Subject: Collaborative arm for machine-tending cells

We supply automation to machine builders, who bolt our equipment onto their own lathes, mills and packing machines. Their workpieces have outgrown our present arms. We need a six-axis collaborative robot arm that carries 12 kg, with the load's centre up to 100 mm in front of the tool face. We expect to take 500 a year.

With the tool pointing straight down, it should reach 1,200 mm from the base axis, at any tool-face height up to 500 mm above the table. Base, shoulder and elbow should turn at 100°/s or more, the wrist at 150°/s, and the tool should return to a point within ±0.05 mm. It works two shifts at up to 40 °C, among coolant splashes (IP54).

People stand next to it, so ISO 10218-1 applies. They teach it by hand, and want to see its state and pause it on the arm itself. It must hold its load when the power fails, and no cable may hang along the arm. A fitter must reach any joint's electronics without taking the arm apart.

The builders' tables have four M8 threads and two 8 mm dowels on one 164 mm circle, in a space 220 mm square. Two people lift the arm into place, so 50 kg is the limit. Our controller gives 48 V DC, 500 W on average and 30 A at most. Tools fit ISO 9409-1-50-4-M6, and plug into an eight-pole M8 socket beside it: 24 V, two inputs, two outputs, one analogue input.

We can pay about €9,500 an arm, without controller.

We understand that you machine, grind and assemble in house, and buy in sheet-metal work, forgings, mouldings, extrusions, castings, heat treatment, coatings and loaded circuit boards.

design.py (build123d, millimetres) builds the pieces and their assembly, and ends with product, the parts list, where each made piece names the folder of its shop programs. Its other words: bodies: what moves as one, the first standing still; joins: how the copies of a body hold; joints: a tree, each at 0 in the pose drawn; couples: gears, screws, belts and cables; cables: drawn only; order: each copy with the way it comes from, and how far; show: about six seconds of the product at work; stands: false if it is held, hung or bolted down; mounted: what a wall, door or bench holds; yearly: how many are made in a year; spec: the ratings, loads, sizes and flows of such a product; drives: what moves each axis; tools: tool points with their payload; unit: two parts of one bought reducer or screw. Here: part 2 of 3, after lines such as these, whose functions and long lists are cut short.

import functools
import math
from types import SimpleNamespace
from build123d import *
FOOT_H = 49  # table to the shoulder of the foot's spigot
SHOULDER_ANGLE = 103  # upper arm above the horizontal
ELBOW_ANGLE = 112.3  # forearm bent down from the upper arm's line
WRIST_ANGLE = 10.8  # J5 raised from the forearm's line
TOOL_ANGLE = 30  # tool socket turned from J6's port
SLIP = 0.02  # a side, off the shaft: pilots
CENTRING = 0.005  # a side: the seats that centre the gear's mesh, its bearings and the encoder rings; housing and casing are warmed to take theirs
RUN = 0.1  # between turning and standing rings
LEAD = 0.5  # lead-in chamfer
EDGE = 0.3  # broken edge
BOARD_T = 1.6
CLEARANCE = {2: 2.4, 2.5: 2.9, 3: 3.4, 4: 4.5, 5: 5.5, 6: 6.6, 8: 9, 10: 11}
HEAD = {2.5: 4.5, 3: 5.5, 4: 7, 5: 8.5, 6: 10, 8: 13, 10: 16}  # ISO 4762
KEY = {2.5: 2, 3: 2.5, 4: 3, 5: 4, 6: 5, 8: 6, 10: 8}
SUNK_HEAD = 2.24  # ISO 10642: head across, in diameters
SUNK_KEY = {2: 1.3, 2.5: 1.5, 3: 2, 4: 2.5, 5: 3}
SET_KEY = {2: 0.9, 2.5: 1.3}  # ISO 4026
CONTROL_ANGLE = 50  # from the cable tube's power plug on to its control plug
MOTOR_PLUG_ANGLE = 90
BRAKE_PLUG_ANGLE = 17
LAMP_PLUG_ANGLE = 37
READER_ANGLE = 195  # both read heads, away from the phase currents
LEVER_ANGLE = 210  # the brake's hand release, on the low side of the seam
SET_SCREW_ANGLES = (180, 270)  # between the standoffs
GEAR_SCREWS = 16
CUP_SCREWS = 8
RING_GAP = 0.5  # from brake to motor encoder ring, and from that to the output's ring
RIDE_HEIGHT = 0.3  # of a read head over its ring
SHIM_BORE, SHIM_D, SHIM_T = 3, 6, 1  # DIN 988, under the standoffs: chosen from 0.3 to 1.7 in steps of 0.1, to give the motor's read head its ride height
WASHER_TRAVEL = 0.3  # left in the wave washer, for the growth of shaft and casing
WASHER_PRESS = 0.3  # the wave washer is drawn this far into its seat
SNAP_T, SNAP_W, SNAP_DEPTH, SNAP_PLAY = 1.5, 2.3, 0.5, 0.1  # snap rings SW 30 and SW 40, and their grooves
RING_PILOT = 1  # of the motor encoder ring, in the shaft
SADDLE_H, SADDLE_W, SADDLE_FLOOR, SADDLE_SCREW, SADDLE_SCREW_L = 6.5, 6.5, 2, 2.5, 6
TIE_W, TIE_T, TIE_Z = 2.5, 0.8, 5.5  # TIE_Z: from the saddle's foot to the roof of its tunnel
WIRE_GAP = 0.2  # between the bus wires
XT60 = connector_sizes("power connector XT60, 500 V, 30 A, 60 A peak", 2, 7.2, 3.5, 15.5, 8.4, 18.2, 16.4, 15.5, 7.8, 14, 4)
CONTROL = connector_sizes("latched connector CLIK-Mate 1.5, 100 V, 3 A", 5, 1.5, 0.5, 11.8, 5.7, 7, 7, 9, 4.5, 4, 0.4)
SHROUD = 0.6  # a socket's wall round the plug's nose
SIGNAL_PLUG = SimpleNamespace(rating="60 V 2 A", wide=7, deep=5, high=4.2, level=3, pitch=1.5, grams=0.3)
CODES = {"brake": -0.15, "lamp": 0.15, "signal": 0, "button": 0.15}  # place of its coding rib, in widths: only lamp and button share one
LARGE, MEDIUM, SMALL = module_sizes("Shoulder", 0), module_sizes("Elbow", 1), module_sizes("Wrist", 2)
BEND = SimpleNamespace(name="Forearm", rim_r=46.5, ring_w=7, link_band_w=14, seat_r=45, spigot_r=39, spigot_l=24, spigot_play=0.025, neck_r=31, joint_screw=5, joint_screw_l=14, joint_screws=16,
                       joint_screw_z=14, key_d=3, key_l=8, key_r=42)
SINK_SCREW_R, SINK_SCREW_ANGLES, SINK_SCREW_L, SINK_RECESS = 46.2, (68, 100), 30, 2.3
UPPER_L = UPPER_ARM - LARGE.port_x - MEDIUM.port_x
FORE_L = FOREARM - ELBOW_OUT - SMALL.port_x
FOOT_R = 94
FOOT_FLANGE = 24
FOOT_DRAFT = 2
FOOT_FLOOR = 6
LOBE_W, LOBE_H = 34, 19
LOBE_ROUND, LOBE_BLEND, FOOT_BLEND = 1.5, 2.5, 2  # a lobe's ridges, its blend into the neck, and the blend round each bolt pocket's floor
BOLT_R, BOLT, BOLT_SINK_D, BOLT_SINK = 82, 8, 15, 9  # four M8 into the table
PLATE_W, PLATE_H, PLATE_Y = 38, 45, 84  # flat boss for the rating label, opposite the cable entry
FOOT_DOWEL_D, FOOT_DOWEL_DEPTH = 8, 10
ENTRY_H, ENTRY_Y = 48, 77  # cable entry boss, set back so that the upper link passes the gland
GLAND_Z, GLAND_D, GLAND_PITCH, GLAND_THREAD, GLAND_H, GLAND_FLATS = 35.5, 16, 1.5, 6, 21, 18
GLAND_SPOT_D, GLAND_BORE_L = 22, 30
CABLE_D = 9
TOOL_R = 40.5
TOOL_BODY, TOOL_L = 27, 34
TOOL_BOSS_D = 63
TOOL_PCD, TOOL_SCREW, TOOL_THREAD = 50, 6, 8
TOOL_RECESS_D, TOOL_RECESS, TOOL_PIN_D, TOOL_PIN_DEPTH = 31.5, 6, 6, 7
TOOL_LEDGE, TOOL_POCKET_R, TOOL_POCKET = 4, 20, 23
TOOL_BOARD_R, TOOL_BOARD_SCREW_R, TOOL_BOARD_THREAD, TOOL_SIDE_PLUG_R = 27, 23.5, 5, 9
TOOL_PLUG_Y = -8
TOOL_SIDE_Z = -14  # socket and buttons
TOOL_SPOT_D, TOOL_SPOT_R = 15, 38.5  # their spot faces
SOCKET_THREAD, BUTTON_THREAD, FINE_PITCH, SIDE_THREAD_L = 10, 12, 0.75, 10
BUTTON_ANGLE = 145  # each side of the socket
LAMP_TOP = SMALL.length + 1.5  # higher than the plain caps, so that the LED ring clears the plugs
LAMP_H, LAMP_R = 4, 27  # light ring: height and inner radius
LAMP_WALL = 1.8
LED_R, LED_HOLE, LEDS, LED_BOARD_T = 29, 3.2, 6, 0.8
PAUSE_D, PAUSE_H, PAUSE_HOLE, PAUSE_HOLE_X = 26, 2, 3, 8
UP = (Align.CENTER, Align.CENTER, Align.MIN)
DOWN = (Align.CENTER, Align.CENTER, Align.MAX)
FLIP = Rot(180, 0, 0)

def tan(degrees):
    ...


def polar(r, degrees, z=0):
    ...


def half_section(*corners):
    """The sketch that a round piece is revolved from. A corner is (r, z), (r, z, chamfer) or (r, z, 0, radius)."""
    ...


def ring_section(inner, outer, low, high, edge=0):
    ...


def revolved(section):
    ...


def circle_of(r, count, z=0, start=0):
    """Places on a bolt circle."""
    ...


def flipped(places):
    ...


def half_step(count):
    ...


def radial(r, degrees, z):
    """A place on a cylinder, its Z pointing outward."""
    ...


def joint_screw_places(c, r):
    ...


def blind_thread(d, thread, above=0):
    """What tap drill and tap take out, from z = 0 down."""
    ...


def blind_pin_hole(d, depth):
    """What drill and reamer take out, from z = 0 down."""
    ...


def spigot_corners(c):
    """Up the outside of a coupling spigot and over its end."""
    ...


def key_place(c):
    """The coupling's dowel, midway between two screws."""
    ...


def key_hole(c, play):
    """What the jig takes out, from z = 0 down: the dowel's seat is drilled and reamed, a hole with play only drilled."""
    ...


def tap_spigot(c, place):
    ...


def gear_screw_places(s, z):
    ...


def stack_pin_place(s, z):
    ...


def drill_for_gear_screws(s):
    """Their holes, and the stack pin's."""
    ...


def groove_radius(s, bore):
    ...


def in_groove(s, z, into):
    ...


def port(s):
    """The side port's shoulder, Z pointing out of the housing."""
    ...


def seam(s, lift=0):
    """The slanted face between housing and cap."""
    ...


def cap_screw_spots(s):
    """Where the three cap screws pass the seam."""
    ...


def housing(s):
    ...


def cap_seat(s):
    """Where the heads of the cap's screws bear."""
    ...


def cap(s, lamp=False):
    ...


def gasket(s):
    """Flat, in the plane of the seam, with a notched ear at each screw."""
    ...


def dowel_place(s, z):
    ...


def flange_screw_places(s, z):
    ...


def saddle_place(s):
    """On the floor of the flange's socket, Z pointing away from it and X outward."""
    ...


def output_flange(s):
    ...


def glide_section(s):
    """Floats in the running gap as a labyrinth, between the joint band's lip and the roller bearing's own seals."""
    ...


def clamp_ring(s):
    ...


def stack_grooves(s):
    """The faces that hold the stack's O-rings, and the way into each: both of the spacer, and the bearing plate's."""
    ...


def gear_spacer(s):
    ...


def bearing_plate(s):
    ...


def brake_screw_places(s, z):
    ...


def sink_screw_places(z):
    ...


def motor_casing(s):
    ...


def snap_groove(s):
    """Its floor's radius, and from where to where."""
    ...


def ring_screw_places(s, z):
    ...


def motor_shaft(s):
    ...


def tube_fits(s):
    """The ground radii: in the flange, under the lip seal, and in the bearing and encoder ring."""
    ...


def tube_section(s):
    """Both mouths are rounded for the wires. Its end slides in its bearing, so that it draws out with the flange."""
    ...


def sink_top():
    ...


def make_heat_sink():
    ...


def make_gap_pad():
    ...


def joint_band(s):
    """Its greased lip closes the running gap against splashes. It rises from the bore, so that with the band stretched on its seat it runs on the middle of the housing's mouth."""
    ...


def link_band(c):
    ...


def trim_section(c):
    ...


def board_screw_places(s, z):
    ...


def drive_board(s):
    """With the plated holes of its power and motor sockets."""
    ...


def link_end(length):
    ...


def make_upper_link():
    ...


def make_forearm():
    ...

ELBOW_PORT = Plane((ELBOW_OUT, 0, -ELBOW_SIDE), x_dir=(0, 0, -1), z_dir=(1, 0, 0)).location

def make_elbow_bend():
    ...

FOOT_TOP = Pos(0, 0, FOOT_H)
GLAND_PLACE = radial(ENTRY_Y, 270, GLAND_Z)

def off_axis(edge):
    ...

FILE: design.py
def foot_boss(wide, out, high, side):
    """A flat-faced boss on the neck, toward +Y (side 1) or -Y."""
    with BuildPart() as boss:
        with BuildSketch(Plane.XY.offset(FOOT_FLANGE - 6)):
            with Locations((0, side * (out + LARGE.neck_r + 2) / 2)):
                RectangleRounded(wide, out - LARGE.neck_r - 2, 5)
        extrude(amount=high - FOOT_FLANGE + 6, taper=FOOT_DRAFT / 2)
        fillet(boss.edges().group_by(Axis.Z)[-1], 2)
    return boss.part


def foot_skin(below=0):
    """Flange, neck, and between the bolt pockets two lobes, the cable entry boss and the label's boss."""
    slope, neck = tan(FOOT_DRAFT), LARGE.rim_r
    edge, root = FOOT_R - FOOT_FLANGE * slope, neck + (FOOT_H - FOOT_FLANGE) * slope
    bosses = [foot_boss(LOBE_W + 4, ENTRY_Y + 2, ENTRY_H, -1), foot_boss(PLATE_W, PLATE_Y, PLATE_H, 1)]
    with BuildPart() as lobes:
        with BuildSketch(Plane.XZ):
            with BuildLine():
                Polyline((neck - 1, FOOT_FLANGE + LOBE_H + 3), (neck - 1, FOOT_FLANGE - 1), (edge - 2.5, FOOT_FLANGE - 1))
                SagittaArc((edge - 2.5, FOOT_FLANGE - 1), (neck - 1, FOOT_FLANGE + LOBE_H + 3), 2)
            make_face()
        revolve(axis=Axis.Z)
        with BuildSketch(Plane.XY.offset(FOOT_FLANGE - 1)):
            Rectangle(3 * FOOT_R, LOBE_W)
        extrude(amount=FOOT_H / 2, taper=2 * FOOT_DRAFT, mode=Mode.INTERSECT)
    with BuildPart() as skin:
        revolve(half_section((0, -below), (FOOT_R + below * slope, -below), (edge, FOOT_FLANGE, 0, 3), (root, FOOT_FLANGE), (neck, FOOT_H), (0, FOOT_H)), Axis.Z)
        add(lobes.part)
        fillet(skin.edges().filter_by(GeomType.BSPLINE), LOBE_ROUND)
        fillet([e for e in skin.edges().filter_by_position(Axis.Z, FOOT_FLANGE + 1, FOOT_H - 1) if off_axis(e) < root and e.geom_type != GeomType.LINE], LOBE_BLEND)
        add(bosses)
        fillet([e for e in skin.edges().filter_by_position(Axis.Z, FOOT_FLANGE - 0.01, FOOT_FLANGE + 0.01) if off_axis(e) < edge - 4], FOOT_BLEND)
    return skin.part


def bolt_places(z):
    return circle_of(BOLT_R, 4, z, 45)


def foot_room(above=0):
    """The hollow that the bus wires rise through, as cast."""
    top, r = FOOT_H + LARGE.spigot_l, LARGE.neck_r
    return revolved(half_section((0, FOOT_FLOOR), (r - (top - FOOT_FLOOR) * tan(FOOT_DRAFT), FOOT_FLOOR, 0, 6), (r + above * tan(FOOT_DRAFT), top + above), (0, top + above)))


def make_foot():
    skin, room, c, pin_hole = foot_skin(), foot_room(), LARGE, blind_pin_hole(FOOT_DOWEL_D, FOOT_DOWEL_DEPTH)
    spigot, key = revolved(half_section((0, 0), *spigot_corners(c)[:2], (0, c.spigot_l))), key_hole(c, 0)
    with BuildPart() as foot:
        add(skin)
        with Locations(FOOT_TOP):
            add(spigot)
        add(room, mode=Mode.SUBTRACT)
        with Locations(bolt_places(FOOT_FLANGE)):
            CounterBoreHole(CLEARANCE[BOLT] / 2, BOLT_SINK_D / 2, BOLT_SINK, FOOT_FLANGE)
        with Locations(flipped(circle_of(BOLT_R, 2))):
            add(pin_hole, mode=Mode.SUBTRACT)
        with Locations(GLAND_PLACE):
            Cylinder(GLAND_SPOT_D / 2, FOOT_R - ENTRY_Y, align=UP, mode=Mode.SUBTRACT)
            Cylinder(GLAND_D / 2, 2 * GLAND_THREAD, align=DOWN, mode=Mode.SUBTRACT)
            Cylinder((GLAND_D - GLAND_PITCH) / 2, GLAND_BORE_L, align=DOWN, mode=Mode.SUBTRACT)
        tap_spigot(c, FOOT_TOP)
        with Locations(FOOT_TOP * key_place(c)):
            add(key, mode=Mode.SUBTRACT)
    return foot.part


# ================================================================ tool flange
SOCKET_PLACE = radial(TOOL_SPOT_R, 0, TOOL_SIDE_Z)
BUTTON_PLACES = [radial(TOOL_SPOT_R, side * BUTTON_ANGLE, TOOL_SIDE_Z) for side in (1, -1)]
TOOL_BOARD = Pos(0, 0, -TOOL_LEDGE) * Rot(0, 0, 60)
TOOL_BOARD_PLACES = [TOOL_BOARD * place for place in circle_of(TOOL_BOARD_SCREW_R, 3)]
TOOL_SCREW_PLACES = flipped(circle_of(TOOL_PCD / 2, 4, -TOOL_L, 45))
TOOL_PIN_PLACE = Pos(TOOL_PCD / 2, 0, -TOOL_L) * FLIP


def tool_section():
    c, face = SMALL, -TOOL_L
    return half_section(*spigot_corners(c), (c.neck_r, -TOOL_LEDGE), (TOOL_POCKET_R, -TOOL_LEDGE, EDGE), (TOOL_POCKET_R, -TOOL_POCKET), (0, -TOOL_POCKET), (0, face + TOOL_RECESS),
                        (TOOL_RECESS_D / 2, face + TOOL_RECESS), (TOOL_RECESS_D / 2, face, LEAD), (TOOL_BOSS_D / 2 - 0.01, face, 1), (TOOL_BOSS_D / 2 - 0.01, -TOOL_BODY),
                        (TOOL_R, -TOOL_BODY, 1.5), (TOOL_R, 0, LEAD))


def make_tool_flange():
    tool_thread, board_thread = blind_thread(TOOL_SCREW, TOOL_THREAD), blind_thread(SMALL.small_screw, TOOL_BOARD_THREAD)
    pin_hole, key = blind_pin_hole(TOOL_PIN_D, TOOL_PIN_DEPTH), key_hole(SMALL, 0)
    with BuildPart() as flange:
        revolve(tool_section(), Axis.Z)
        with Locations(TOOL_SCREW_PLACES):
            add(tool_thread, mode=Mode.SUBTRACT)
        with Locations(TOOL_PIN_PLACE):
            add(pin_hole, mode=Mode.SUBTRACT)
        with Locations(TOOL_BOARD_PLACES):
            add(board_thread, mode=Mode.SUBTRACT)
        for place, thread in ((SOCKET_PLACE, SOCKET_THREAD), *((place, BUTTON_THREAD) for place in BUTTON_PLACES)):
            with Locations(place):
                Cylinder(TOOL_SPOT_D / 2, TOOL_R - TOOL_SPOT_R, align=UP, mode=Mode.SUBTRACT)
                Cylinder(thread / 2, SIDE_THREAD_L, align=DOWN, mode=Mode.SUBTRACT)
                Cylinder((thread - FINE_PITCH) / 2, TOOL_SPOT_R - TOOL_POCKET_R + 2, align=DOWN, mode=Mode.SUBTRACT)
        tap_spigot(SMALL, Location())
        with Locations(key_place(SMALL)):
            add(key, mode=Mode.SUBTRACT)
    return flange.part


def make_tool_board():
    with BuildPart() as board:
        with BuildSketch():
            Circle(TOOL_BOARD_R)
            with PolarLocations(TOOL_BOARD_SCREW_R, 3):
                Circle(SMALL.small_screw / 2 + 0.1, mode=Mode.SUBTRACT)
        extrude(amount=BOARD_T)
    return board.part


def make_lamp_cap():
    return cap(SMALL, lamp=True)


# ================================================================ bought units of a joint
def cup_screw_places(s, z):
    return circle_of(s.cup_screw_r, CUP_SCREWS, z)


def raceway(s, r, side):
    """The V of a ring whose face toward the other is at r: the inner ring's (side -1) or the outer ring's."""
    middle, root = (s.outer_z + s.spacer_z) / 2, s.roller_r + side * s.roller_d / math.sqrt(2)
    return [(r, middle - abs(root - r)), (root, middle), (r, middle + abs(root - r))]


def crossed_roller_inner(s):
    r = s.roller_r - 0.3
    with BuildPart() as ring:
        revolve(half_section((s.pilot_r, s.web_z, EDGE), (r, s.web_z, EDGE), *raceway(s, r, -1), (r, s.spacer_z), (s.boss_r + CENTRING, s.spacer_z, EDGE), (s.boss_r + CENTRING, s.boss_z),
                             (s.pilot_r, s.boss_z)), Axis.Z)
        with Locations(flange_screw_places(s, s.web_z)):
            Cylinder(s.flange_screw / 2, s.spacer_z - s.web_z, align=UP, mode=Mode.SUBTRACT)
        with Locations(cup_screw_places(s, s.web_z)):
            Cylinder(s.cup_screw / 2, s.boss_z - s.web_z, align=UP, mode=Mode.SUBTRACT)
        with Locations(dowel_place(s, s.web_z)):
            Cylinder(s.dowel_d / 2, s.dowel_l / 2 + 1, align=UP, mode=Mode.SUBTRACT)
    return ring.part


def crossed_roller_outer(s):
    """The screws' recesses open to the rim."""
    r, recess = s.roller_r, HEAD[s.gear_screw] + 0.5
    (_, low), (root, middle), (_, high) = raceway(s, r - RUN, -1)
    with BuildPart() as ring:
        revolve(half_section((r, s.outer_z), (s.gear_r, s.outer_z, EDGE), (s.gear_r, s.spacer_z, LEAD), (r, s.spacer_z), (r, high), (root + RUN, middle), (r, low)), Axis.Z)
        drill_for_gear_screws(s)
        with BuildSketch(Plane.XY.offset(s.outer_z)):
            with PolarLocations(s.gear_screw_r + recess / 2, GEAR_SCREWS, half_step(GEAR_SCREWS)):
                SlotCenterToCenter(recess, recess)
        extrude(amount=s.gear_screw_z - s.outer_z, mode=Mode.SUBTRACT)
    return ring.part


def flexspline(s):
    bore, top, outer, end = s.tube_r + 1.5, s.clamp_z, s.teeth_r - 0.4, s.plate_z - 1
    inner = outer - s.cup_wall
    with BuildPart() as cup:
        revolve(half_section((bore, s.boss_z), (s.boss_r, s.boss_z, EDGE), (s.boss_r, top - s.cup_wall), (outer, top - s.cup_wall, 0, 2), (outer, s.ring_z), (s.teeth_r, s.ring_z + 1),
                             (s.teeth_r, end), (inner, end), (inner, top, 0, 1.5), (bore, top)), Axis.Z)
        with Locations(cup_screw_places(s, top)):
            Hole(CLEARANCE[s.cup_screw] / 2, s.boss_t)
    return cup.part


def circular_spline(s):
    with BuildPart() as ring:
        revolve(ring_section(s.teeth_r + RUN, s.gear_r, s.ring_z, s.plate_z, EDGE), Axis.Z)
        drill_for_gear_screws(s)
    return ring.part


def flatted_bore(r, flats):
    with BuildSketch() as bore:
        Circle(r)
        Rectangle(flats, 2 * r + 1, mode=Mode.INTERSECT)
    return bore.sketch


def wave_generator(s):
    """The oval cam with its thin ball bearing; its hub takes the circlip, and ahead of that the seal on the cable tube."""
    low, back, rim = s.ring_z + 1, s.cam_z, s.teeth_r - 0.4 - s.cup_wall - RUN
    hub_r, boss_r, race, web, seat = s.tube_seal_r + 2, s.nose_r + 3, 0.68 * rim, (back - low) / 3, s.tube_seal_z + s.tube_seal_w
    bore = flatted_bore(s.nose_r, s.flats)
    with BuildPart() as cam:
        revolve(half_section((s.tube_seal_r, s.tube_seal_z, EDGE), (hub_r, s.tube_seal_z, EDGE), (hub_r, low + web), (race, low + web), (race, low), (rim, low, EDGE), (rim, back - 1, EDGE), (race, back - 1),
                             (race, back - web), (boss_r, back - web), (boss_r, back), (s.shaft_bore_r, back), (s.shaft_bore_r, s.clip_z), (s.clip_room_r, s.clip_z), (s.clip_room_r, seat),
                             (s.tube_seal_r, seat)), Axis.Z)
        extrude(Pos(0, 0, s.clip_z) * bore, amount=back - s.clip_z, mode=Mode.SUBTRACT)
        for z in (low, back - 1 - web / 2):  # between the bearing's rings
            revolve(ring_section(0.82 * rim, 0.94 * rim, z, z + web / 2), Axis.Z, mode=Mode.SUBTRACT)
    return cam.part


def lip_seal(shaft_r, outer, low, wide):
    high, lip = low + wide, shaft_r - 0.1
    return revolved(half_section((outer, low), (outer, high), (shaft_r + 0.6, high), (lip, low + wide / 4), (shaft_r + 0.6, low + wide / 6), (shaft_r + 1, high - wide / 3), (outer - 0.8, high - wide / 3), (outer - 0.8, low)))


def ball_track(b):
    """The radius of the balls' circle, and their own."""
    return (b.bore_r + b.outer_r) / 2, (b.outer_r - b.bore_r) / 4


def outer_ring_bore(b):
    pitch, ball = ball_track(b)
    return pitch + 0.6 * ball


def ball_bearing_ring(b, outer):
    (pitch, ball), edge = ball_track(b), EDGE / 1.5
    with BuildPart() as ring:
        revolve(ring_section(outer_ring_bore(b), b.outer_r, 0, b.wide, edge) if outer else ring_section(b.bore_r, pitch - 0.6 * ball, 0, b.wide, edge), Axis.Z)
        with Locations((0, 0, b.wide / 2)):
            Torus(pitch, ball + 0.05 * outer, mode=Mode.SUBTRACT if outer else Mode.ADD)
    return ring.part


def wave_washer(s):
    wave, turns = (WASHER_TRAVEL + WASHER_PRESS) / 2, [math.radians(10 * i) for i in range(36)]
    rims = [Edge.make_spline([(r * math.cos(a), r * math.sin(a), wave + wave * math.cos(3 * a)) for a in turns], periodic=True) for r in (s.seal_r + RUN, s.front.outer_r - RUN)]
    with BuildPart() as washer:
        extrude(Face.make_surface_from_curves(*rims), amount=s.washer_t, dir=(0, 0, 1))
    return washer.part


def snap_ring(s):
    bore = snap_groove(s)[0]
    with BuildPart() as ring:
        revolve(ring_section(bore, bore + SNAP_W, s.snap_z, s.snap_z + SNAP_T), Axis.Z, 350)
    return ring.part


def circlip(c):
    inner, across = c.groove / 2, (c.gap + c.lug_w) / 2
    down = math.sqrt((inner + c.lug - c.hole) ** 2 - across**2)
    with BuildPart() as ring:
        with BuildSketch() as flat:
            with Locations((0, 0.2 * c.back)):  # it thins toward its lugs
                Circle(inner + 0.8 * c.back)
            with Locations((-across, -0.6 * inner), (across, -0.6 * inner)):
                Rectangle(c.lug_w, inner + c.lug, align=(Align.CENTER, Align.MAX))
            Circle(inner + c.lug, mode=Mode.INTERSECT)
            Circle(inner, mode=Mode.SUBTRACT)
            Rectangle(c.gap, inner + 2 * c.lug, align=(Align.CENTER, Align.MAX), mode=Mode.SUBTRACT)
            fillet(flat.vertices(), 0.15 * c.back)
            with Locations((-across, -down), (across, -down)):  # for the pliers
                Circle(c.hole / 2, mode=Mode.SUBTRACT)
        extrude(amount=c.t)
    return ring.part


def o_ring(s, bore):
    with BuildPart() as ring:
        Torus(groove_radius(s, bore), s.cord / 2)
    return ring.part


def stator(s):
    with BuildPart() as stack:
        revolve(ring_section(s.gap_r, s.stator_r, s.stack_z, s.stack_z + s.stack), Axis.Z)
        with Locations((0, 0, s.stack_z)):
            with PolarLocations(s.gap_r, s.slots):
                Box(2.4, 1.2, s.stack, align=UP, mode=Mode.SUBTRACT)  # slot mouths
    return stack.part


def winding_radius(s):
    return s.stator_r - s.stator_rim - 0.7


def windings(s):
    inner, outer, top = s.gap_r + 1.3, winding_radius(s), s.stack_z + s.stack
    with BuildPart() as coils:
        for root, tip in ((s.stack_z, s.stack_z - s.winding_h), (top, top + s.winding_h)):
            revolve(half_section((inner, root), (outer, root), (outer, tip, 1), (inner, tip, 1)), Axis.Z)
            with Locations((0, 0, tip)):
                with PolarLocations((inner + outer) / 2, s.slots, half_step(s.slots)):
                    Box(outer - inner + 2, 1, s.winding_h, mode=Mode.SUBTRACT)  # between the coils
    return coils.part


def rotor(s):
    outer = s.gap_r - 0.6
    with BuildPart() as ring:
        revolve(ring_section(s.rotor_bore_r, outer, s.stack_z, s.stack_z + s.stack), Axis.Z)
        with Locations((0, 0, s.stack_z)):
            with PolarLocations(outer, s.poles):
                Box(5, 0.6, s.stack, align=UP, mode=Mode.SUBTRACT)  # between the magnets
    return ring.part


def disc_stations(s):
    """Faces of the brake's friction disc, between armature and end plate."""
    return s.disc_z + s.disc_l / 2, s.disc_z + s.disc_l


POST_STUD = 6
ARMATURE_T, ARMATURE_SINK = 2, 0.6


def brake_body(s):
    """Coil body, armature and end plate. It centres on the rear bearing, and clamps that bearing's outer ring to the casing's lip."""
    (low, high), bore, seat, cavity, waist = disc_stations(s), s.lip_r, s.rear.outer_r + SLIP, s.disc_r + 0.3, s.brake_r - ARMATURE_SINK
    with BuildPart() as body:
        revolve(half_section((seat, s.brake_z, EDGE), (s.brake_r, s.brake_z, LEAD), (s.brake_r, low - ARMATURE_T), (waist, low - ARMATURE_T), (waist, high), (s.brake_r, high), (s.brake_r, s.brake_end, EDGE),
                             (bore, s.brake_end), (bore, high + RUN), (cavity, high + RUN), (cavity, low - RUN), (bore, low - RUN), (bore, s.snap_z), (seat, s.snap_z)), Axis.Z)
        with Locations(brake_screw_places(s, s.brake_end)):
            Hole(CLEARANCE[s.small_screw] / 2, s.brake_end - s.brake_z)
        with Locations(board_screw_places(s, s.brake_end)):
            Hole(s.small_screw / 2, POST_STUD + 1.5)
    return body.part


def release_lever(s):
    """With the cap off, a thumb on it lifts the armature, and the joint can be turned without power; it springs back."""
    low, top, t = disc_stations(s)[0] - s.lever_t, s.board_z + BOARD_T + 2, s.lever_t
    with BuildPart() as lever:
        extrude(half_section((s.disc_r, low), (s.lever_r, low, 0, 2 * t), (s.lever_r, top, LEAD), (s.lever_r - t, top, LEAD), (s.lever_r - t, low + t, 0, t), (s.disc_r, low + t)), amount=s.lever_w / 2, both=True)
        Cylinder(s.brake_r - ARMATURE_SINK, top, align=UP, mode=Mode.SUBTRACT)
    return lever.part


def brake_disc(s):
    (low, high), hub, bore = disc_stations(s), s.tail_r + 2.2, flatted_bore(s.tail_r, s.tail_flats)
    with BuildPart() as disc:
        revolve(half_section((0, s.disc_z), (hub, s.disc_z), (hub, low), (s.disc_r, low), (s.disc_r, high), (0, high)), Axis.Z)
        extrude(Pos(0, 0, s.disc_z) * bore, amount=s.disc_l, mode=Mode.SUBTRACT)
    return disc.part


def motor_encoder_ring(s):
    """Screwed to the shaft's end; its pilot holds the tube's bearing in."""
    bore, pilot, outer, low = outer_ring_bore(s.steady), s.steady.outer_r, s.motor_track_r + s.track_w / 2, s.shaft_end - RING_PILOT
    with BuildPart() as ring:
        revolve(half_section((bore, low), (pilot, low, EDGE / 1.5), (pilot, s.shaft_end), (outer, s.shaft_end), (outer, s.motor_track_z), (bore, s.motor_track_z)), Axis.Z)
        with Locations(ring_screw_places(s, s.motor_track_z)):
            CounterSinkHole(CLEARANCE[s.ring_screw] / 2, SUNK_HEAD * s.ring_screw / 2, s.motor_track_z - s.shaft_end, 90)
    return ring.part


def set_screw_places(s, r):
    return [radial(r, angle, (s.motor_track_z + RING_GAP + s.output_track_z) / 2) for angle in SET_SCREW_ANGLES]


def output_ring_radius(s):
    return s.output_track_r + s.track_w / 2


def output_encoder_ring(s):
    """Slid along the tube to a gauge on the standoffs, which sets its ride height, and locked by two set screws."""
    outer = output_ring_radius(s)
    with BuildPart() as ring:
        revolve(ring_section(s.steady.bore_r, outer, s.motor_track_z + RING_GAP, s.output_track_z, EDGE / 1.5), Axis.Z)
        with Locations(set_screw_places(s, outer)):
            Cylinder(s.ring_screw / 2, outer - s.tube_bore_r, align=DOWN, mode=Mode.SUBTRACT)
    return ring.part


def read_head(s, track_z):
    """Soldered under the drive board, over its ring."""
    with BuildPart() as chip:
        Box(s.track_w - 1, s.track_w, s.board_z - track_z - RIDE_HEIGHT, align=DOWN)
    return chip.part


def standoff(s):
    with BuildPart() as post:
        with BuildSketch():
            RegularPolygon(s.post_flats / 2, 6, major_radius=False, rotation=30)
        extrude(amount=s.post_h)
        Cylinder(s.small_screw / 2, POST_STUD, align=DOWN)
        with Locations((0, 0, s.post_h)):
            Hole(s.small_screw / 2, s.post_h - 1.5)
    return post.part


def shim():
    return revolved(ring_section(SHIM_BORE / 2, SHIM_D / 2, 0, SHIM_T))


def keyed_outline(wide, high):
    """Across a connector: two corners of one end are cut, so that it goes in one way only."""
    with BuildSketch(Plane.YZ) as outline:
        Rectangle(wide, high)
        chamfer(outline.vertices().group_by(Axis.X)[-1], high / 4)
    return outline.sketch


def pole_places(p):
    return [((k - (p.poles - 1) / 2) * p.pitch, 0) for k in range(p.poles)]


def socket(p):
    """Its mouth is at the origin, and faces along X."""
    shell, nose = keyed_outline(p.wide, p.high), keyed_outline(p.plug_wide - 2 * SHROUD, p.high - 2 * SHROUD)
    with BuildPart() as body:
        extrude(shell, amount=p.body, dir=(-1, 0, 0))
        extrude(nose, amount=p.nose, dir=(-1, 0, 0), mode=Mode.SUBTRACT)
        with BuildSketch(Plane.YZ.offset(-p.nose)):  # the contacts
            with Locations(*pole_places(p)):
                Circle(p.contact / 2)
        extrude(amount=p.nose - 1)
        if p.pins > p.body:  # their tails, bent down to the board
            with Locations(*[(-p.body, y, p.contact / 2) for y, _ in pole_places(p)]):
                Box(p.pins - p.body + p.contact / 2, 0.8 * p.contact, (p.high + p.contact) / 2, align=(Align.MAX, Align.CENTER, Align.MAX))
    return body.part


def plug(p):
    """Its boot grips the wires by their insulation, so that their twist ends before the contacts."""
    shell, nose = keyed_outline(p.plug_wide, p.high), keyed_outline(p.plug_wide - 2 * SHROUD, p.high - 2 * SHROUD)
    with BuildPart() as body:
        extrude(shell, amount=p.grip, dir=(1, 0, 0))
        extrude(nose, amount=p.nose, dir=(-1, 0, 0))
        with BuildSketch(Plane.YZ):
            with Locations(*pole_places(p)):
                Circle(p.contact / 2)
        extrude(amount=-p.nose, mode=Mode.SUBTRACT)
    return body.part


def signal_nose(use):
    """The part of a plug that enters its socket: two corners are cut against turning it round, and a slot takes the coding rib."""
    p = SIGNAL_PLUG
    with BuildSketch(Plane.XY.offset(p.high / 6)) as nose:
        Rectangle(p.deep - 1.4, p.wide - 1.4)
        chamfer(nose.vertices().group_by(Axis.X)[0], 1)
        with Locations((p.deep / 2 - 0.7, CODES[use] * p.wide)):
            Rectangle(p.deep / 4, p.wide / 8, mode=Mode.SUBTRACT)
    return nose.sketch


def signal_socket(use):
    p, pocket = SIGNAL_PLUG, signal_nose(use)
    with BuildPart() as body:
        Box(p.deep, p.wide, p.high / 2, align=UP)
        extrude(pocket, amount=p.high, mode=Mode.SUBTRACT)
    return body.part


def signal_plug(use):
    p, nose = SIGNAL_PLUG, signal_nose(use)
    with BuildPart() as body:
        extrude(nose, amount=p.high / 3)
        with Locations((0, 0, p.high / 2)):
            Box(p.deep, p.wide, p.high / 2, align=UP)
    return body.part


def bundle_width(s):
    return 3 * s.bus_d + 2 * WIRE_GAP


def tie_saddle(s):
    with BuildPart() as saddle:
        Box(bundle_width(s), SADDLE_W, SADDLE_H, align=UP)
        with Locations((0, 0, SADDLE_H)):
            CounterBoreHole(CLEARANCE[SADDLE_SCREW] / 2, HEAD[SADDLE_SCREW] / 2 + 0.25, SADDLE_H - SADDLE_FLOOR)
        with Locations((0, 0, TIE_Z)):
            Box(bundle_width(s), TIE_W + 0.3, TIE_T + 0.2, align=DOWN, mode=Mode.SUBTRACT)
    return saddle.part


def cable_tie(s):
    """Through the saddle and round the three wires, with its tail cut off."""
    wide, high = bundle_width(s), SADDLE_H + s.bus_d - TIE_Z
    with BuildPart() as tie:
        with BuildSketch(Plane.XZ):
            with Locations((0, TIE_Z + high / 2)):
                RectangleRounded(wide + 2 * TIE_T, high + 2 * TIE_T, TIE_T)
                Rectangle(wide, high, mode=Mode.SUBTRACT)
        extrude(amount=TIE_W / 2, both=True)
        with Locations((-wide / 2 - TIE_T / 2, 0, TIE_Z + high / 2)):
            Box(3, TIE_W + 2, high, align=(Align.MAX, Align.CENTER, Align.CENTER))
    return tie.part

# ================================================================ standard parts and fittings
@functools.cache
def cap_screw(d, length):
    """ISO 4762."""
    with BuildPart() as screw:
        revolve(half_section((0, -length), (d / 2, -length, d / 10), (d / 2, 0), (HEAD[d] / 2, 0), (HEAD[d] / 2, d, d / 10), (0, d)), Axis.Z)
        with BuildSketch(Plane.XY.offset(d)):
            RegularPolygon(KEY[d] / 2, 6, major_radius=False)
        extrude(amount=-0.55 * d, mode=Mode.SUBTRACT)
    return screw.part


@functools.cache
def sunk_screw(d, length):
    """ISO 10642."""
    head = SUNK_HEAD * d / 2
    with BuildPart() as screw:
        revolve(half_section((0, -length), (d / 2, -length, d / 10), (d / 2, d / 2 - head), (head, 0), (0, 0)), Axis.Z)
        with BuildSketch():
            RegularPolygon(SUNK_KEY[d] / 2, 6, major_radius=False)
        extrude(amount=-0.44 * d, mode=Mode.SUBTRACT)
    return screw.part


@functools.cache
def set_screw(d, length):
    """ISO 4026."""
    with BuildPart() as screw:
        revolve(half_section((0, -length), (d / 2, -length, d / 5), (d / 2, 0, d / 10), (0, 0)), Axis.Z)
        with BuildSketch():
            RegularPolygon(SET_KEY[d] / 2, 6, major_radius=False)
        extrude(amount=-0.6 * d, mode=Mode.SUBTRACT)
    return screw.part


@functools.cache
def dowel(d, length):
    """ISO 2338."""
    return revolved(half_section((0, 0), (d / 2, 0, d / 10), (d / 2, length, d / 10), (0, length)))


def make_cable_gland():
    with BuildPart() as gland:
        revolve(half_section((0, -GLAND_THREAD), (GLAND_D / 2, -GLAND_THREAD), (GLAND_D / 2, GLAND_H, 0, 3), (0, GLAND_H)), Axis.Z)
        for z, high in ((0, 5), (8, 8)):
            with BuildSketch(Plane.XY.offset(z)):
                RegularPolygon(GLAND_FLATS / 2, 6, major_radius=False)
            extrude(amount=high)
        Hole(CABLE_D / 2)
    return gland.part


SIDE_DEPTH = 15  # socket and buttons, behind their seats


def make_tool_socket():
    """IEC 61076-2-104, M8, eight poles."""
    core = (SOCKET_THREAD - FINE_PITCH) / 2 - 0.3
    with BuildPart() as socket:
        revolve(half_section((0, -SIDE_DEPTH), (core, -SIDE_DEPTH), (core, -7), (SOCKET_THREAD / 2, -7), (SOCKET_THREAD / 2, 0), (7, 0), (7, 2.5, LEAD), (4, 2.5), (4, 9, LEAD), (3, 9), (3, 7), (0, 7)), Axis.Z)
        with Locations((0, 0, 7), *[place.position for place in circle_of(1.9, 7, 7)]):
            Hole(0.35, 3)
    return socket.part


def make_teach_button():
    core = (BUTTON_THREAD - FINE_PITCH) / 2 - 0.3
    return revolved(half_section((0, -SIDE_DEPTH), (core, -SIDE_DEPTH), (core, -8), (BUTTON_THREAD / 2, -8), (BUTTON_THREAD / 2, 0), (7, 0), (7, 3, 1), (4.7, 3), (4.7, 2.5), (4.4, 2.5), (4.4, 4.5, 0, 1), (0, 4.5)))


def make_pause_button():
    return revolved(half_section((0, 0), (PAUSE_D / 2, 0), (PAUSE_D / 2, PAUSE_H, 0, 1.5), (0, PAUSE_H)))


def make_led_ring():
    with BuildPart() as lamp:
        revolve(ring_section(LED_R - 2.5, LED_R + 1.8, -LED_BOARD_T, 0), Axis.Z)
        with Locations(circle_of(LED_R, LEDS, 0, half_step(LEDS))):
            Box(2, 2, 1, align=UP)
    return lamp.part


# ================================================================ the made pieces in their three sizes
def make_shoulder_housing():
    return housing(LARGE)


def make_shoulder_cap():
    return cap(LARGE)


def make_shoulder_gasket():
    return gasket(LARGE)


def make_shoulder_output_flange():
    return output_flange(LARGE)


def make_shoulder_sliding_ring():
    return revolved(glide_section(LARGE))


def make_shoulder_clamp_ring():
    return clamp_ring(LARGE)


def make_shoulder_gear_spacer():
    return gear_spacer(LARGE)


def make_shoulder_bearing_plate():
    return bearing_plate(LARGE)


def make_shoulder_motor_casing():
    return motor_casing(LARGE)


def make_shoulder_motor_shaft():
    return motor_shaft(LARGE)


def make_shoulder_cable_tube():
    return revolved(tube_section(LARGE))


def make_shoulder_joint_band():
    return joint_band(LARGE)


def make_shoulder_link_band():
    return link_band(LARGE)


def make_shoulder_link_ring():
    return revolved(trim_section(LARGE))


def make_elbow_housing():
    return housing(MEDIUM)


def make_elbow_cap():
    return cap(MEDIUM)


def make_elbow_gasket():
    return gasket(MEDIUM)


def make_elbow_output_flange():
    return output_flange(MEDIUM)


def make_elbow_sliding_ring():
    return revolved(glide_section(MEDIUM))


def make_elbow_clamp_ring():
    return clamp_ring(MEDIUM)


def make_elbow_gear_spacer():
    return gear_spacer(MEDIUM)


def make_elbow_bearing_plate():
    return bearing_plate(MEDIUM)


def make_elbow_motor_casing():
    return motor_casing(MEDIUM)


def make_elbow_motor_shaft():
    return motor_shaft(MEDIUM)


def make_elbow_cable_tube():
    return revolved(tube_section(MEDIUM))


def make_elbow_joint_band():
    return joint_band(MEDIUM)


def make_elbow_link_band():
    return link_band(MEDIUM)


def make_elbow_link_ring():
    return revolved(trim_section(MEDIUM))


def make_wrist_housing():
    return housing(SMALL)


def make_wrist_cap():
    return cap(SMALL)


def make_wrist_gasket():
    return gasket(SMALL)


def make_wrist_output_flange():
    return output_flange(SMALL)


def make_wrist_sliding_ring():
    return revolved(glide_section(SMALL))


def make_wrist_clamp_ring():
    return clamp_ring(SMALL)


def make_wrist_gear_spacer():
    return gear_spacer(SMALL)


def make_wrist_bearing_plate():
    return bearing_plate(SMALL)


def make_wrist_motor_casing():
    return motor_casing(SMALL)


def make_wrist_motor_shaft():
    return motor_shaft(SMALL)


def make_wrist_cable_tube():
    return revolved(tube_section(SMALL))


def make_wrist_joint_band():
    return joint_band(SMALL)


def make_wrist_link_band():
    return link_band(SMALL)


def make_wrist_link_ring():
    return revolved(trim_section(SMALL))


def make_forearm_link_band():
    return link_band(BEND)


def make_forearm_link_ring():
    return revolved(trim_section(BEND))


def make_shoulder_drive_board():
    return drive_board(LARGE)


def make_elbow_drive_board():
    return drive_board(MEDIUM)


def make_wrist_drive_board():
    return drive_board(SMALL)


# ================================================================ where everything stands
HERE = [Location()]


def joint(name, s, frame, output, housing_body, output_body, outward, span):
    """frame: the housing's place; output: the output flange's; outward: the output, not the housing, faces the tool."""
    return SimpleNamespace(name=name, s=s, frame=frame, output=output, housing_body=housing_body, output_body=output_body, rotor_body=f"{name} rotor", outward=outward, span=span)


J1_FRAME = FOOT_TOP * Rot(0, 0, -90)
J2_FRAME = J1_FRAME * port(LARGE) * Rot(0, 0, SHOULDER_ANGLE - 90)
UPPER = J2_FRAME * port(LARGE)
J3_FRAME = UPPER * link_end(UPPER_L) * port(MEDIUM).inverse()
ELBOW = J3_FRAME * Rot(0, 0, 180 - ELBOW_ANGLE)
FORE = ELBOW * ELBOW_PORT
J4_FRAME = FORE * link_end(FORE_L) * port(SMALL).inverse()
J5_FRAME = J4_FRAME * Rot(0, 0, -WRIST_ANGLE) * port(SMALL).inverse()
J6_FRAME = J5_FRAME * Rot(0, 0, -90) * port(SMALL).inverse()
TOOL = J6_FRAME * Rot(0, 0, TOOL_ANGLE)

J1, J2, J3, J4, J5, J6 = JOINTS = [
    joint("J1", LARGE, J1_FRAME, FOOT_TOP, "shoulder", "foot", False, (-360, 360)),
    joint("J2", LARGE, J2_FRAME, J1_FRAME * port(LARGE), "upper arm", "shoulder", False, (-85 - SHOULDER_ANGLE, 265 - SHOULDER_ANGLE)),
    joint("J3", MEDIUM, J3_FRAME, ELBOW, "upper arm", "forearm", True, (ELBOW_ANGLE - 175, ELBOW_ANGLE + 175)),
    joint("J4", SMALL, J4_FRAME, J5_FRAME * port(SMALL), "forearm", "wrist 1", True, (WRIST_ANGLE - 175, WRIST_ANGLE + 175)),  # -164.2 to 185.8
    joint("J5", SMALL, J5_FRAME, J6_FRAME * port(SMALL), "wrist 1", "wrist 2", True, (-360, 360)),
    joint("J6", SMALL, J6_FRAME, TOOL, "wrist 2", "tool", True, (-360, 360)),
]
LINK_ENDS = [(LARGE, UPPER, "upper arm"), (MEDIUM, UPPER * link_end(UPPER_L), "upper arm"), (BEND, FORE, "forearm"), (SMALL, FORE * link_end(FORE_L), "forearm")]


def of_size(s):
    return [j for j in JOINTS if j.s is s]


def in_housings(s, piece, places=HERE):
    return [j.frame * place * piece for j in of_size(s) for place in places]


def on_outputs(s, piece, places=HERE):
    return [j.output * place * piece for j in of_size(s) for place in places]


def at_link_end(c, piece, places=HERE):
    return [end * place * piece for kind, end, _ in LINK_ENDS if kind is c for place in places]


def key_pin(c):
    return key_place(c) * Pos(0, 0, -c.key_l / 2) * dowel(c.key_d, c.key_l)


def stack_pin(s):
    return stack_pin_place(s, s.ledge_z + s.ledge_t - 2 - s.stack_pin_l) * dowel(s.stack_pin_d, s.stack_pin_l)


def on_board(s, r, degrees, inward=False):
    return Location(polar(r, degrees, s.board_z + BOARD_T), (0, 0, degrees + 180 * inward))


def lying(p, x, y, floor, degrees=0):
    """The mouth of a socket that lies on a floor."""
    return Location((x, y, floor + p.high / 2), (0, 0, degrees))


def tube_plug_place(s):
    """Faces the cable tube, half a wire to one side: the control cable joins its pair on the other."""
    return Rot(0, 0, s.tube_plug_angle) * lying(s.plug, s.tube_plug_r + s.plug.grip, -(s.bus_d + WIRE_GAP) / 2, s.board_z + BOARD_T, 180)


def tube_control_place(s):
    return Rot(0, 0, s.tube_plug_angle + CONTROL_ANGLE) * lying(CONTROL, s.tube_control_r + CONTROL.grip, 0, s.board_z + BOARD_T, 180)


def port_plug_place(s):
    return lying(s.plug, *s.port_plug_at, s.board_z + BOARD_T)


def port_control_place(s):
    return lying(CONTROL, *s.port_control_at, s.board_z + BOARD_T)


def motor_plug_place(s):
    """Hangs under the board's ear, beside the brake."""
    return Plane(polar(s.motor_plug_r, MOTOR_PLUG_ANGLE, s.board_z - s.motor_plug.body), x_dir=(0, 0, -1), z_dir=polar(1, MOTOR_PLUG_ANGLE)).location


def brake_plug_place(s):
    return on_board(s, s.signal_plug_r, BRAKE_PLUG_ANGLE)


def reader_place(s, r):
    return Location(polar(r, READER_ANGLE, s.board_z), (0, 0, READER_ANGLE))


def cap_screw_places(j, deep):
    """The heads of one cap's short or long screws."""
    return [Pos(spot.X, spot.Y, cap_seat(j.s)) for spot in cap_screw_spots(j.s) if (spot.X < 0) == deep]


def in_caps(s, deep):
    return [j.frame * place * cap_screw(s.cap_screw, s.cap_screw_lengths[deep]) for j in of_size(s) for place in cap_screw_places(j, deep)]


LAMP_PLUG = on_board(SMALL, SMALL.signal_plug_r, LAMP_PLUG_ANGLE, True)
LED_RING = Pos(0, 0, LAMP_TOP - LAMP_H - LAMP_WALL)
FOOT_PLUG, FOOT_CONTROL = lying(XT60, 5, -4, FOOT_FLOOR, 90), lying(CONTROL, -11, -4, FOOT_FLOOR, 90)
TOOL_PLUG = lying(CONTROL, 0, TOOL_PLUG_Y, BOARD_T - TOOL_LEDGE, 180)
TOOL_SIDE_PLUGS = [Location(polar(TOOL_SIDE_PLUG_R, angle, -TOOL_LEDGE), (0, 0, angle)) * FLIP for angle in (0, BUTTON_ANGLE, -BUTTON_ANGLE)]

if __name__ == "__main__":
    assembly = Compound(children=[
        Location() * make_foot(),  # Foot-1
        GLAND_PLACE * make_cable_gland(),  # Cable gland-1
        FOOT_PLUG * socket(XT60),  # Foot bus socket-1
        FOOT_PLUG * plug(XT60),  # Foot bus plug-1
        FOOT_CONTROL * socket(CONTROL),  # Foot control socket-1
        FOOT_CONTROL * plug(CONTROL),  # Foot control plug-1
        UPPER * make_upper_link(),  # Upper link-1
        ELBOW * make_elbow_bend(),  # Elbow bend-1
        FORE * make_forearm(),  # Forearm-1
        TOOL * make_tool_flange(),  # Tool flange-1
        *in_housings(LARGE, make_shoulder_housing()),  # Shoulder housing
        *in_housings(LARGE, make_shoulder_cap()),  # Shoulder cap
        *in_housings(LARGE, make_shoulder_gasket(), [seam(LARGE)]),  # Shoulder gasket
        *in_caps(LARGE, False),  # Shoulder short cap screw
        *in_caps(LARGE, True),  # Shoulder long cap screw
        *in_housings(LARGE, make_shoulder_sliding_ring()),  # Shoulder sliding ring
        *on_outputs(LARGE, make_shoulder_output_flange()),  # Shoulder output flange
        *on_outputs(LARGE, make_shoulder_joint_band()),  # Shoulder joint band
        *on_outputs(LARGE, make_shoulder_cable_tube()),  # Shoulder cable tube
        *on_outputs(LARGE, sunk_screw(LARGE.joint_screw, LARGE.joint_screw_l), joint_screw_places(LARGE, LARGE.seat_r)),  # Shoulder coupling screw
        *on_outputs(LARGE, cap_screw(LARGE.flange_screw, LARGE.flange_screw_l), flipped(flange_screw_places(LARGE, LARGE.socket_z))),  # Shoulder flange screw
        *on_outputs(LARGE, key_pin(LARGE)),  # Shoulder coupling dowel
        *on_outputs(LARGE, o_ring(LARGE, LARGE.flange_o_ring), [in_groove(LARGE, LARGE.web_z, -1)]),  # Shoulder flange O-ring
        *on_outputs(LARGE, tie_saddle(LARGE), [saddle_place(LARGE)]),  # Shoulder tie saddle
        *on_outputs(LARGE, cap_screw(SADDLE_SCREW, SADDLE_SCREW_L), [saddle_place(LARGE) * Pos(0, 0, SADDLE_FLOOR)]),  # Shoulder saddle screw
        *on_outputs(LARGE, cable_tie(LARGE), [saddle_place(LARGE)]),  # Shoulder cable tie
        *on_outputs(LARGE, dowel(LARGE.dowel_d, LARGE.dowel_l), [dowel_place(LARGE, LARGE.web_z - LARGE.dowel_l / 2 + 1)]),  # Shoulder dowel
        *on_outputs(LARGE, crossed_roller_inner(LARGE)),  # Shoulder roller bearing inner ring
        *in_housings(LARGE, crossed_roller_outer(LARGE)),  # Shoulder roller bearing outer ring
        *on_outputs(LARGE, flexspline(LARGE)),  # Shoulder flexspline
        *on_outputs(LARGE, make_shoulder_clamp_ring()),  # Shoulder clamp ring
        *on_outputs(LARGE, cap_screw(LARGE.cup_screw, LARGE.cup_screw_l), cup_screw_places(LARGE, LARGE.clamp_z + LARGE.clamp_t)),  # Shoulder flexspline screw
        *in_housings(LARGE, circular_spline(LARGE)),  # Shoulder circular spline
        *in_housings(LARGE, wave_generator(LARGE)),  # Shoulder wave generator
        *in_housings(LARGE, make_shoulder_gear_spacer()),  # Shoulder gear spacer
        *in_housings(LARGE, o_ring(LARGE, LARGE.stack_o_ring), [in_groove(LARGE, *face) for face in stack_grooves(LARGE)]),  # Shoulder stack O-ring
        *in_housings(LARGE, stack_pin(LARGE)),  # Shoulder stack pin
        *in_housings(LARGE, cap_screw(LARGE.gear_screw, LARGE.gear_screw_l), flipped(gear_screw_places(LARGE, LARGE.gear_screw_z))),  # Shoulder gear screw
        *in_housings(LARGE, circlip(LARGE.clip), [Pos(0, 0, LARGE.clip_z - LARGE.clip.t)]),  # Shoulder circlip
        *in_housings(LARGE, lip_seal(LARGE.tube_r, LARGE.tube_seal_r, LARGE.tube_seal_z, LARGE.tube_seal_w)),  # Shoulder tube seal
        *in_housings(LARGE, make_shoulder_bearing_plate()),  # Shoulder bearing plate
        *in_housings(LARGE, lip_seal(LARGE.front.bore_r, LARGE.seal_r, LARGE.plate_z + LARGE.lip_t, LARGE.seal_w)),  # Shoulder shaft seal
        *in_housings(LARGE, make_shoulder_motor_casing()),  # Shoulder motor casing
        *in_housings(LARGE, make_shoulder_motor_shaft()),  # Shoulder motor shaft
        *in_housings(LARGE, ball_bearing_ring(LARGE.front, False), [Pos(0, 0, LARGE.front_z)]),  # Shoulder ball bearing inner ring
        *in_housings(LARGE, ball_bearing_ring(LARGE.front, True), [Pos(0, 0, LARGE.front_z)]),  # Shoulder ball bearing outer ring
        *in_housings(LARGE, wave_washer(LARGE), [Pos(0, 0, LARGE.washer_z - WASHER_PRESS)]),  # Shoulder wave washer
        *in_housings(LARGE, ball_bearing_ring(LARGE.rear, False), [Pos(0, 0, LARGE.rear_z)]),  # Shoulder locating bearing inner ring
        *in_housings(LARGE, ball_bearing_ring(LARGE.rear, True), [Pos(0, 0, LARGE.rear_z)]),  # Shoulder locating bearing outer ring
        *in_housings(LARGE, snap_ring(LARGE)),  # Shoulder snap ring
        *in_housings(LARGE, ball_bearing_ring(LARGE.steady, False), [Pos(0, 0, LARGE.steady_z)]),  # Shoulder tube bearing inner ring
        *in_housings(LARGE, ball_bearing_ring(LARGE.steady, True), [Pos(0, 0, LARGE.steady_z)]),  # Shoulder tube bearing outer ring
        *in_housings(LARGE, stator(LARGE)),  # Shoulder stator
        *in_housings(LARGE, windings(LARGE)),  # Shoulder windings
        *in_housings(LARGE, rotor(LARGE)),  # Shoulder rotor
        *in_housings(LARGE, brake_body(LARGE)),  # Shoulder brake body
        *in_housings(LARGE, brake_disc(LARGE)),  # Shoulder brake disc
        *in_housings(LARGE, release_lever(LARGE), [Rot(0, 0, LEVER_ANGLE)]),  # Shoulder brake release lever
        *in_housings(LARGE, cap_screw(LARGE.small_screw, LARGE.brake_screw_l), brake_screw_places(LARGE, LARGE.brake_end)),  # Shoulder brake screw
        *in_housings(LARGE, motor_encoder_ring(LARGE)),  # Shoulder motor encoder ring
        *in_housings(LARGE, sunk_screw(LARGE.ring_screw, LARGE.ring_screw_l), ring_screw_places(LARGE, LARGE.motor_track_z)),  # Shoulder encoder screw
        *in_housings(LARGE, output_encoder_ring(LARGE)),  # Shoulder output encoder ring
        *in_housings(LARGE, set_screw(LARGE.ring_screw, LARGE.set_screw_l), set_screw_places(LARGE, tube_fits(LARGE)[2] + LARGE.set_screw_l)),  # Shoulder set screw
        *in_housings(LARGE, read_head(LARGE, LARGE.motor_track_z), [reader_place(LARGE, LARGE.motor_track_r)]),  # Shoulder motor encoder read head
        *in_housings(LARGE, read_head(LARGE, LARGE.output_track_z), [reader_place(LARGE, LARGE.output_track_r)]),  # Shoulder output encoder read head
        *in_housings(LARGE, shim(), board_screw_places(LARGE, LARGE.brake_end)),  # Shoulder standoff shim
        *in_housings(LARGE, standoff(LARGE), board_screw_places(LARGE, LARGE.brake_end + SHIM_T)),  # Shoulder standoff
        *in_housings(LARGE, make_shoulder_drive_board(), [Pos(0, 0, LARGE.board_z)]),  # Shoulder drive board
        *in_housings(LARGE, cap_screw(LARGE.small_screw, LARGE.board_screw_l), board_screw_places(LARGE, LARGE.board_z + BOARD_T)),  # Shoulder board screw
        *in_housings(LARGE, socket(LARGE.plug), [port_plug_place(LARGE)]),  # Shoulder bus socket
        *in_housings(LARGE, plug(LARGE.plug), [port_plug_place(LARGE)]),  # Shoulder bus plug
        *in_housings(LARGE, socket(CONTROL), [port_control_place(LARGE)]),  # Shoulder bus control socket
        *in_housings(LARGE, plug(CONTROL), [port_control_place(LARGE)]),  # Shoulder bus control plug
        *in_housings(LARGE, socket(LARGE.plug), [tube_plug_place(LARGE)]),  # Shoulder tube socket
        *in_housings(LARGE, plug(LARGE.plug), [tube_plug_place(LARGE)]),  # Shoulder tube plug
        *in_housings(LARGE, socket(CONTROL), [tube_control_place(LARGE)]),  # Shoulder tube control socket
        *in_housings(LARGE, plug(CONTROL), [tube_control_place(LARGE)]),  # Shoulder tube control plug
        *in_housings(LARGE, socket(LARGE.motor_plug), [motor_plug_place(LARGE)]),  # Shoulder motor socket
        *in_housings(LARGE, plug(LARGE.motor_plug), [motor_plug_place(LARGE)]),  # Shoulder motor plug
        *in_housings(LARGE, signal_socket("brake"), [brake_plug_place(LARGE)]),  # Shoulder brake socket
        *in_housings(LARGE, signal_plug("brake"), [brake_plug_place(LARGE)]),  # Shoulder brake plug
        *in_housings(LARGE, make_heat_sink()),  # Heat sink
        *in_housings(LARGE, cap_screw(LARGE.small_screw, SINK_SCREW_L), sink_screw_places(sink_top() - SINK_RECESS)),  # Heat sink screw
        *in_housings(LARGE, make_gap_pad()),  # Gap pad
        *in_housings(MEDIUM, make_elbow_housing()),  # Elbow housing
        *in_housings(MEDIUM, make_elbow_cap()),  # Elbow cap
        *in_housings(MEDIUM, make_elbow_gasket(), [seam(MEDIUM)]),  # Elbow gasket
        *in_caps(MEDIUM, False),  # Elbow short cap screw
        *in_caps(MEDIUM, True),  # Elbow long cap screw
        *in_housings(MEDIUM, make_elbow_sliding_ring()),  # Elbow sliding ring
        *on_outputs(MEDIUM, make_elbow_output_flange()),  # Elbow output flange
        *on_outputs(MEDIUM, make_elbow_joint_band()),  # Elbow joint band
        *on_outputs(MEDIUM, make_elbow_cable_tube()),  # Elbow cable tube
        *on_outputs(MEDIUM, sunk_screw(MEDIUM.joint_screw, MEDIUM.joint_screw_l), joint_screw_places(MEDIUM, MEDIUM.seat_r)),  # Elbow coupling screw
        *on_outputs(MEDIUM, cap_screw(MEDIUM.flange_screw, MEDIUM.flange_screw_l), flipped(flange_screw_places(MEDIUM, MEDIUM.socket_z))),  # Elbow flange screw
        *on_outputs(MEDIUM, key_pin(MEDIUM)),  # Elbow coupling dowel
        *on_outputs(MEDIUM, o_ring(MEDIUM, MEDIUM.flange_o_ring), [in_groove(MEDIUM, MEDIUM.web_z, -1)]),  # Elbow flange O-ring
        *on_outputs(MEDIUM, tie_saddle(MEDIUM), [saddle_place(MEDIUM)]),  # Elbow tie saddle
        *on_outputs(MEDIUM, cap_screw(SADDLE_SCREW, SADDLE_SCREW_L), [saddle_place(MEDIUM) * Pos(0, 0, SADDLE_FLOOR)]),  # Elbow saddle screw
        *on_outputs(MEDIUM, cable_tie(MEDIUM), [saddle_place(MEDIUM)]),  # Elbow cable tie
        *on_outputs(MEDIUM, dowel(MEDIUM.dowel_d, MEDIUM.dowel_l), [dowel_place(MEDIUM, MEDIUM.web_z - MEDIUM.dowel_l / 2 + 1)]),  # Elbow dowel
        *on_outputs(MEDIUM, crossed_roller_inner(MEDIUM)),  # Elbow roller bearing inner ring
        *in_housings(MEDIUM, crossed_roller_outer(MEDIUM)),  # Elbow roller bearing outer ring
        *on_outputs(MEDIUM, flexspline(MEDIUM)),  # Elbow flexspline
        *on_outputs(MEDIUM, make_elbow_clamp_ring()),  # Elbow clamp ring
        *on_outputs(MEDIUM, cap_screw(MEDIUM.cup_screw, MEDIUM.cup_screw_l), cup_screw_places(MEDIUM, MEDIUM.clamp_z + MEDIUM.clamp_t)),  # Elbow flexspline screw
        *in_housings(MEDIUM, circular_spline(MEDIUM)),  # Elbow circular spline
        *in_housings(MEDIUM, wave_generator(MEDIUM)),  # Elbow wave generator
        *in_housings(MEDIUM, make_elbow_gear_spacer()),  # Elbow gear spacer
        *in_housings(MEDIUM, o_ring(MEDIUM, MEDIUM.stack_o_ring), [in_groove(MEDIUM, *face) for face in stack_grooves(MEDIUM)]),  # Elbow stack O-ring
        *in_housings(MEDIUM, stack_pin(MEDIUM)),  # Elbow stack pin
        *in_housings(MEDIUM, cap_screw(MEDIUM.gear_screw, MEDIUM.gear_screw_l), flipped(gear_screw_places(MEDIUM, MEDIUM.gear_screw_z))),  # Elbow gear screw
        *in_housings(MEDIUM, circlip(MEDIUM.clip), [Pos(0, 0, MEDIUM.clip_z - MEDIUM.clip.t)]),  # Elbow circlip
        *in_housings(MEDIUM, lip_seal(MEDIUM.tube_r, MEDIUM.tube_seal_r, MEDIUM.tube_seal_z, MEDIUM.tube_seal_w)),  # Elbow tube seal
        *in_housings(MEDIUM, make_elbow_bearing_plate()),  # Elbow bearing plate
        *in_housings(MEDIUM, lip_seal(MEDIUM.front.bore_r, MEDIUM.seal_r, MEDIUM.plate_z + MEDIUM.lip_t, MEDIUM.seal_w)),  # Elbow shaft seal
        *in_housings(MEDIUM, make_elbow_motor_casing()),  # Elbow motor casing
        *in_housings(MEDIUM, make_elbow_motor_shaft()),  # Elbow motor shaft
        *in_housings(MEDIUM, ball_bearing_ring(MEDIUM.front, False), [Pos(0, 0, MEDIUM.front_z)]),  # Elbow ball bearing inner ring
        *in_housings(MEDIUM, ball_bearing_ring(MEDIUM.front, True), [Pos(0, 0, MEDIUM.front_z)]),  # Elbow ball bearing outer ring
        *in_housings(MEDIUM, wave_washer(MEDIUM), [Pos(0, 0, MEDIUM.washer_z - WASHER_PRESS)]),  # Elbow wave washer
        *in_housings(MEDIUM, ball_bearing_ring(MEDIUM.rear, False), [Pos(0, 0, MEDIUM.rear_z)]),  # Elbow locating bearing inner ring
        *in_housings(MEDIUM, ball_bearing_ring(MEDIUM.rear, True), [Pos(0, 0, MEDIUM.rear_z)]),  # Elbow locating bearing outer ring
        *in_housings(MEDIUM, snap_ring(MEDIUM)),  # Elbow snap ring
        *in_housings(MEDIUM, ball_bearing_ring(MEDIUM.steady, False), [Pos(0, 0, MEDIUM.steady_z)]),  # Elbow tube bearing inner ring
        *in_housings(MEDIUM, ball_bearing_ring(MEDIUM.steady, True), [Pos(0, 0, MEDIUM.steady_z)]),  # Elbow tube bearing outer ring
        *in_housings(MEDIUM, stator(MEDIUM)),  # Elbow stator
        *in_housings(MEDIUM, windings(MEDIUM)),  # Elbow windings
        *in_housings(MEDIUM, rotor(MEDIUM)),  # Elbow rotor
        *in_housings(MEDIUM, brake_body(MEDIUM)),  # Elbow brake body
        *in_housings(MEDIUM, brake_disc(MEDIUM)),  # Elbow brake disc
        *in_housings(MEDIUM, release_lever(MEDIUM), [Rot(0, 0, LEVER_ANGLE)]),  # Elbow brake release lever
        *in_housings(MEDIUM, cap_screw(MEDIUM.small_screw, MEDIUM.brake_screw_l), brake_screw_places(MEDIUM, MEDIUM.brake_end)),  # Elbow brake screw
        *in_housings(MEDIUM, motor_encoder_ring(MEDIUM)),  # Elbow motor encoder ring
        *in_housings(MEDIUM, sunk_screw(MEDIUM.ring_screw, MEDIUM.ring_screw_l), ring_screw_places(MEDIUM, MEDIUM.motor_track_z)),  # Elbow encoder screw
        *in_housings(MEDIUM, output_encoder_ring(MEDIUM)),  # Elbow output encoder ring
        *in_housings(MEDIUM, set_screw(MEDIUM.ring_screw, MEDIUM.set_screw_l), set_screw_places(MEDIUM, tube_fits(MEDIUM)[2] + MEDIUM.set_screw_l)),  # Elbow set screw
        *in_housings(MEDIUM, read_head(MEDIUM, MEDIUM.motor_track_z), [reader_place(MEDIUM, MEDIUM.motor_track_r)]),  # Elbow motor encoder read head
        *in_housings(MEDIUM, read_head(MEDIUM, MEDIUM.output_track_z), [reader_place(MEDIUM, MEDIUM.output_track_r)]),  # Elbow output encoder read head
        *in_housings(MEDIUM, shim(), board_screw_places(MEDIUM, MEDIUM.brake_end)),  # Elbow standoff shim
        *in_housings(MEDIUM, standoff(MEDIUM), board_screw_places(MEDIUM, MEDIUM.brake_end + SHIM_T)),  # Elbow standoff
        *in_housings(MEDIUM, make_elbow_drive_board(), [Pos(0, 0, MEDIUM.board_z)]),  # Elbow drive board
        *in_housings(MEDIUM, cap_screw(MEDIUM.small_screw, MEDIUM.board_screw_l), board_screw_places(MEDIUM, MEDIUM.board_z + BOARD_T)),  # Elbow board screw
        *in_housings(MEDIUM, socket(MEDIUM.plug), [port_plug_place(MEDIUM)]),  # Elbow bus socket
        *in_housings(MEDIUM, plug(MEDIUM.plug), [port_plug_place(MEDIUM)]),  # Elbow bus plug
        *in_housings(MEDIUM, socket(CONTROL), [port_control_place(MEDIUM)]),  # Elbow bus control socket
        *in_housings(MEDIUM, plug(CONTROL), [port_control_place(MEDIUM)]),  # Elbow bus control plug
        *in_housings(MEDIUM, socket(MEDIUM.plug), [tube_plug_place(MEDIUM)]),  # Elbow tube socket
        *in_housings(MEDIUM, plug(MEDIUM.plug), [tube_plug_place(MEDIUM)]),  # Elbow tube plug
        *in_housings(MEDIUM, socket(CONTROL), [tube_control_place(MEDIUM)]),  # Elbow tube control socket
        *in_housings(MEDIUM, plug(CONTROL), [tube_control_place(MEDIUM)]),  # Elbow tube control plug
        *in_housings(MEDIUM, socket(MEDIUM.motor_plug), [motor_plug_place(MEDIUM)]),  # Elbow motor socket
        *in_housings(MEDIUM, plug(MEDIUM.motor_plug), [motor_plug_place(MEDIUM)]),  # Elbow motor plug
        *in_housings(MEDIUM, signal_socket("brake"), [brake_plug_place(MEDIUM)]),  # Elbow brake socket
        *in_housings(MEDIUM, signal_plug("brake"), [brake_plug_place(MEDIUM)]),  # Elbow brake plug
        *in_housings(SMALL, make_wrist_housing()),  # Wrist housing
        *[j.frame * make_wrist_cap() for j in (J4, J5)],  # Wrist cap
        *in_housings(SMALL, make_wrist_gasket(), [seam(SMALL)]),  # Wrist gasket
        *in_caps(SMALL, False),  # Wrist short cap screw
        *in_caps(SMALL, True),  # Wrist long cap screw
        *in_housings(SMALL, make_wrist_sliding_ring()),  # Wrist sliding ring
        *on_outputs(SMALL, make_wrist_output_flange()),  # Wrist output flange
        *on_outputs(SMALL, make_wrist_joint_band()),  # Wrist joint band
        *on_outputs(SMALL, make_wrist_cable_tube()),  # Wrist cable tube
        *on_outputs(SMALL, sunk_screw(SMALL.joint_screw, SMALL.joint_screw_l), joint_screw_places(SMALL, SMALL.seat_r)),  # Wrist coupling screw
        *on_outputs(SMALL, cap_screw(SMALL.flange_screw, SMALL.flange_screw_l), flipped(flange_screw_places(SMALL, SMALL.socket_z))),  # Wrist flange screw
        *on_outputs(SMALL, key_pin(SMALL)),  # Wrist coupling dowel
        *on_outputs(SMALL, o_ring(SMALL, SMALL.flange_o_ring), [in_groove(SMALL, SMALL.web_z, -1)]),  # Wrist flange O-ring
        *on_outputs(SMALL, tie_saddle(SMALL), [saddle_place(SMALL)]),  # Wrist tie saddle
        *on_outputs(SMALL, cap_screw(SADDLE_SCREW, SADDLE_SCREW_L), [saddle_place(SMALL) * Pos(0, 0, SADDLE_FLOOR)]),  # Wrist saddle screw
        *on_outputs(SMALL, cable_tie(SMALL), [saddle_place(SMALL)]),  # Wrist cable tie
        *on_outputs(SMALL, dowel(SMALL.dowel_d, SMALL.dowel_l), [dowel_place(SMALL, SMALL.web_z - SMALL.dowel_l / 2 + 1)]),  # Wrist dowel
        *on_outputs(SMALL, crossed_roller_inner(SMALL)),  # Wrist roller bearing inner ring
